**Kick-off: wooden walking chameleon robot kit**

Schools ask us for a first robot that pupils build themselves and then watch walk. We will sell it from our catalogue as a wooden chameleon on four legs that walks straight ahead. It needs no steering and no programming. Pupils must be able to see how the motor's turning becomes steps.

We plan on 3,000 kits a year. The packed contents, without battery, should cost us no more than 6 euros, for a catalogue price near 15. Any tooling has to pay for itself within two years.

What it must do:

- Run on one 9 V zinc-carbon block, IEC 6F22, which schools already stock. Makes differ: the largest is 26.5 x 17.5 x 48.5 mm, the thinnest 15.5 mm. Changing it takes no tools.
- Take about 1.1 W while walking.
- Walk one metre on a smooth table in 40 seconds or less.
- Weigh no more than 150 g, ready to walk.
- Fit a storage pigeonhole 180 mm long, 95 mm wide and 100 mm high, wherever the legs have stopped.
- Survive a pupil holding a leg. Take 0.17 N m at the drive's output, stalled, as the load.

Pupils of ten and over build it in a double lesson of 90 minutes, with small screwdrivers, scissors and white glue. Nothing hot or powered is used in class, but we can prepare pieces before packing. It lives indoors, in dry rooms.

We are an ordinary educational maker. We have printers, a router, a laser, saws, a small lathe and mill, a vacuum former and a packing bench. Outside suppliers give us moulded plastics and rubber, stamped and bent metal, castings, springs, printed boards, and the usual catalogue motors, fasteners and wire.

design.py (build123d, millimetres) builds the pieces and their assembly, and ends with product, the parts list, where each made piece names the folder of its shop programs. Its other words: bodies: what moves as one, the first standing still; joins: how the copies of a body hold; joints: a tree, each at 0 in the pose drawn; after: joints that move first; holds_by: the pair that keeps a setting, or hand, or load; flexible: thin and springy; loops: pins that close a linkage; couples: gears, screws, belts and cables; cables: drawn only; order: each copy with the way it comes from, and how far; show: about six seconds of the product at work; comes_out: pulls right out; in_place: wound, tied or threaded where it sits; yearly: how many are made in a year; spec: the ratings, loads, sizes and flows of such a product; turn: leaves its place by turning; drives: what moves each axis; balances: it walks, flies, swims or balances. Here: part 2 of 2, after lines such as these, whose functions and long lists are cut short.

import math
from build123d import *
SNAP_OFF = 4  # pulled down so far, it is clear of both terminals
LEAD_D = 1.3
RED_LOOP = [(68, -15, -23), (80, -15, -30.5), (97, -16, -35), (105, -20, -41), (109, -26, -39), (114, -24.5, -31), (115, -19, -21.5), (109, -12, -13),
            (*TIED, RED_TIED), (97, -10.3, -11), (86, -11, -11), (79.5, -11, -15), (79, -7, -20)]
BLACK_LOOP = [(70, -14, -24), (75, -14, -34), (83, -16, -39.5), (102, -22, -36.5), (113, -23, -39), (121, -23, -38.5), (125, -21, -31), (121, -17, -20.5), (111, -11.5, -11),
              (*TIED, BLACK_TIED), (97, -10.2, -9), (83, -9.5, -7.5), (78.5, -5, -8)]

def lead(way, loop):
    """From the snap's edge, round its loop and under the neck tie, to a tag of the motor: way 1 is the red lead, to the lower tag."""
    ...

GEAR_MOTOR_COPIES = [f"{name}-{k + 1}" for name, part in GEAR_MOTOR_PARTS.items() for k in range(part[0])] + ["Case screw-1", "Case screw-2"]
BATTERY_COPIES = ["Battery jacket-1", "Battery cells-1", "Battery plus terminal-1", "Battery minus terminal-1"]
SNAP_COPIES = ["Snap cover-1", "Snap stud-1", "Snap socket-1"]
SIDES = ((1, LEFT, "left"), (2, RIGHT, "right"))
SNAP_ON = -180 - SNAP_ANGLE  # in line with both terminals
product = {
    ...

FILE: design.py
    # The torques are the gear motor's on a full 9 V; the battery's own resistance holds the stall to 0.065 N m, and the walk to this speed
    "drives": [{"joint": "crank", "by": ["Gearbox case-1", "Output shaft-1"], "rated": 0.045, "peak": 0.17, "speed": 420, "brake": False}],
    "balances": True,  # it walks, some 42 mm/s, with no control of balance, and stands without power too
    # One rail: the 6F22 zinc-carbon battery, 9 V. It gives 0.13 A walking and about 0.3 A stalled. There is no fuse, driver, board, sensor, brake or encoder.
    # The kit is for zinc-carbon only: an alkaline block would drive 0.6 A through a stalled motor, and overheat it in minutes.
    # Plus stud, snap socket, red lead, lower tag, armature, upper tag, black lead, snap stud, minus socket.
    # The snap is the switch and the stop: pressed home on both terminals it runs the motor, pulled off it cuts the current.
    "cables": [
        {"d": LEAD_D, "finish": "#c81e32 plastic", "through": lead(1, RED_LOOP)},
        {"d": LEAD_D, "finish": "black plastic", "through": lead(-1, BLACK_LOOP)},
    ],
    "order": [
        {"put": ["Deck-1"]},
        *[{"put": [copy], "from": [0, way, 0], "travel": travel} for k, side, _ in SIDES
          for copy, way, travel in ((f"Bracket-{k}", side, 25), (f"Thread pad-{k}", -side, 10), (f"Front leg-{k}", side, 25),
                                    (f"Pivot screw-{k}", side, 25), (f"Thread pad-{k + 2}", -side, 10))],
        {"group": "drive", "steps": [  # all that is pushed or screwed on the cranks goes on before the motor is tied
            {"put": GEAR_MOTOR_COPIES},
            *[{"put": [copy], "from": [0, side, 0], "travel": 30} for k, side, _ in SIDES
              for copy in (f"Motor connector-{k}", f"Shaft screw-{k}", f"Crank plate-{k}", f"Rear leg-{k}", f"Pivot screw-{k + 2}")],
            *[{"put": [f"Sleeve-{k + 2}"], "from": [0, -side, 0], "travel": 10} for k, side, _ in SIDES],
        ]},
        {"put": ["@drive"], "from": [1, 0, -0.5], "travel": 120},
        {"put": ["Tail tie-1"], "in_place": "tied"},
        {"put": ["Neck tie-1"], "in_place": "tied"},
        *[{"put": [f"Pivot screw-{k + 4}"], "from": [0, side, 0], "travel": 25} for k, side, _ in SIDES],
        *[{"put": [f"Sleeve-{k + more}"], "from": [0, -side, 0], "travel": 10} for more in (0, 4) for k, side, _ in SIDES],
        {"put": BATTERY_COPIES, "from": [0, 0, 1], "travel": 55},
        {"put": ["Battery wedge-1"], "from": [0, 0, 1], "travel": 55},
        {"put": SNAP_COPIES, "from": [0, 0, -1], "travel": 15},  # its leads are soldered to the tags before the neck tie goes over them
    ],
    "show": [
        {"move": {"snap.slide": -SNAP_OFF}, "seconds": 0.3},
        {"move": {"snap.turn": SNAP_ON}, "seconds": 0.4},
        {"move": {"snap.slide": 0}, "seconds": 0.3},
        {"move": {"crank": 1800}, "seconds": 4.3, "steady": True},
        {"move": {"snap.slide": -SNAP_OFF}, "seconds": 0.3},
        {"move": {"snap.turn": 0}, "seconds": 0.4},
        {"move": {"snap.slide": 0}, "seconds": 0.3},
    ],
    "spec": {"size": [160, 84, 85], "grams": 127, "volts": 9, "watts": 1.1,
             "loads": [{"joint": "crank", "newton_metres": 0.17}]},  # stalled on a held leg
}
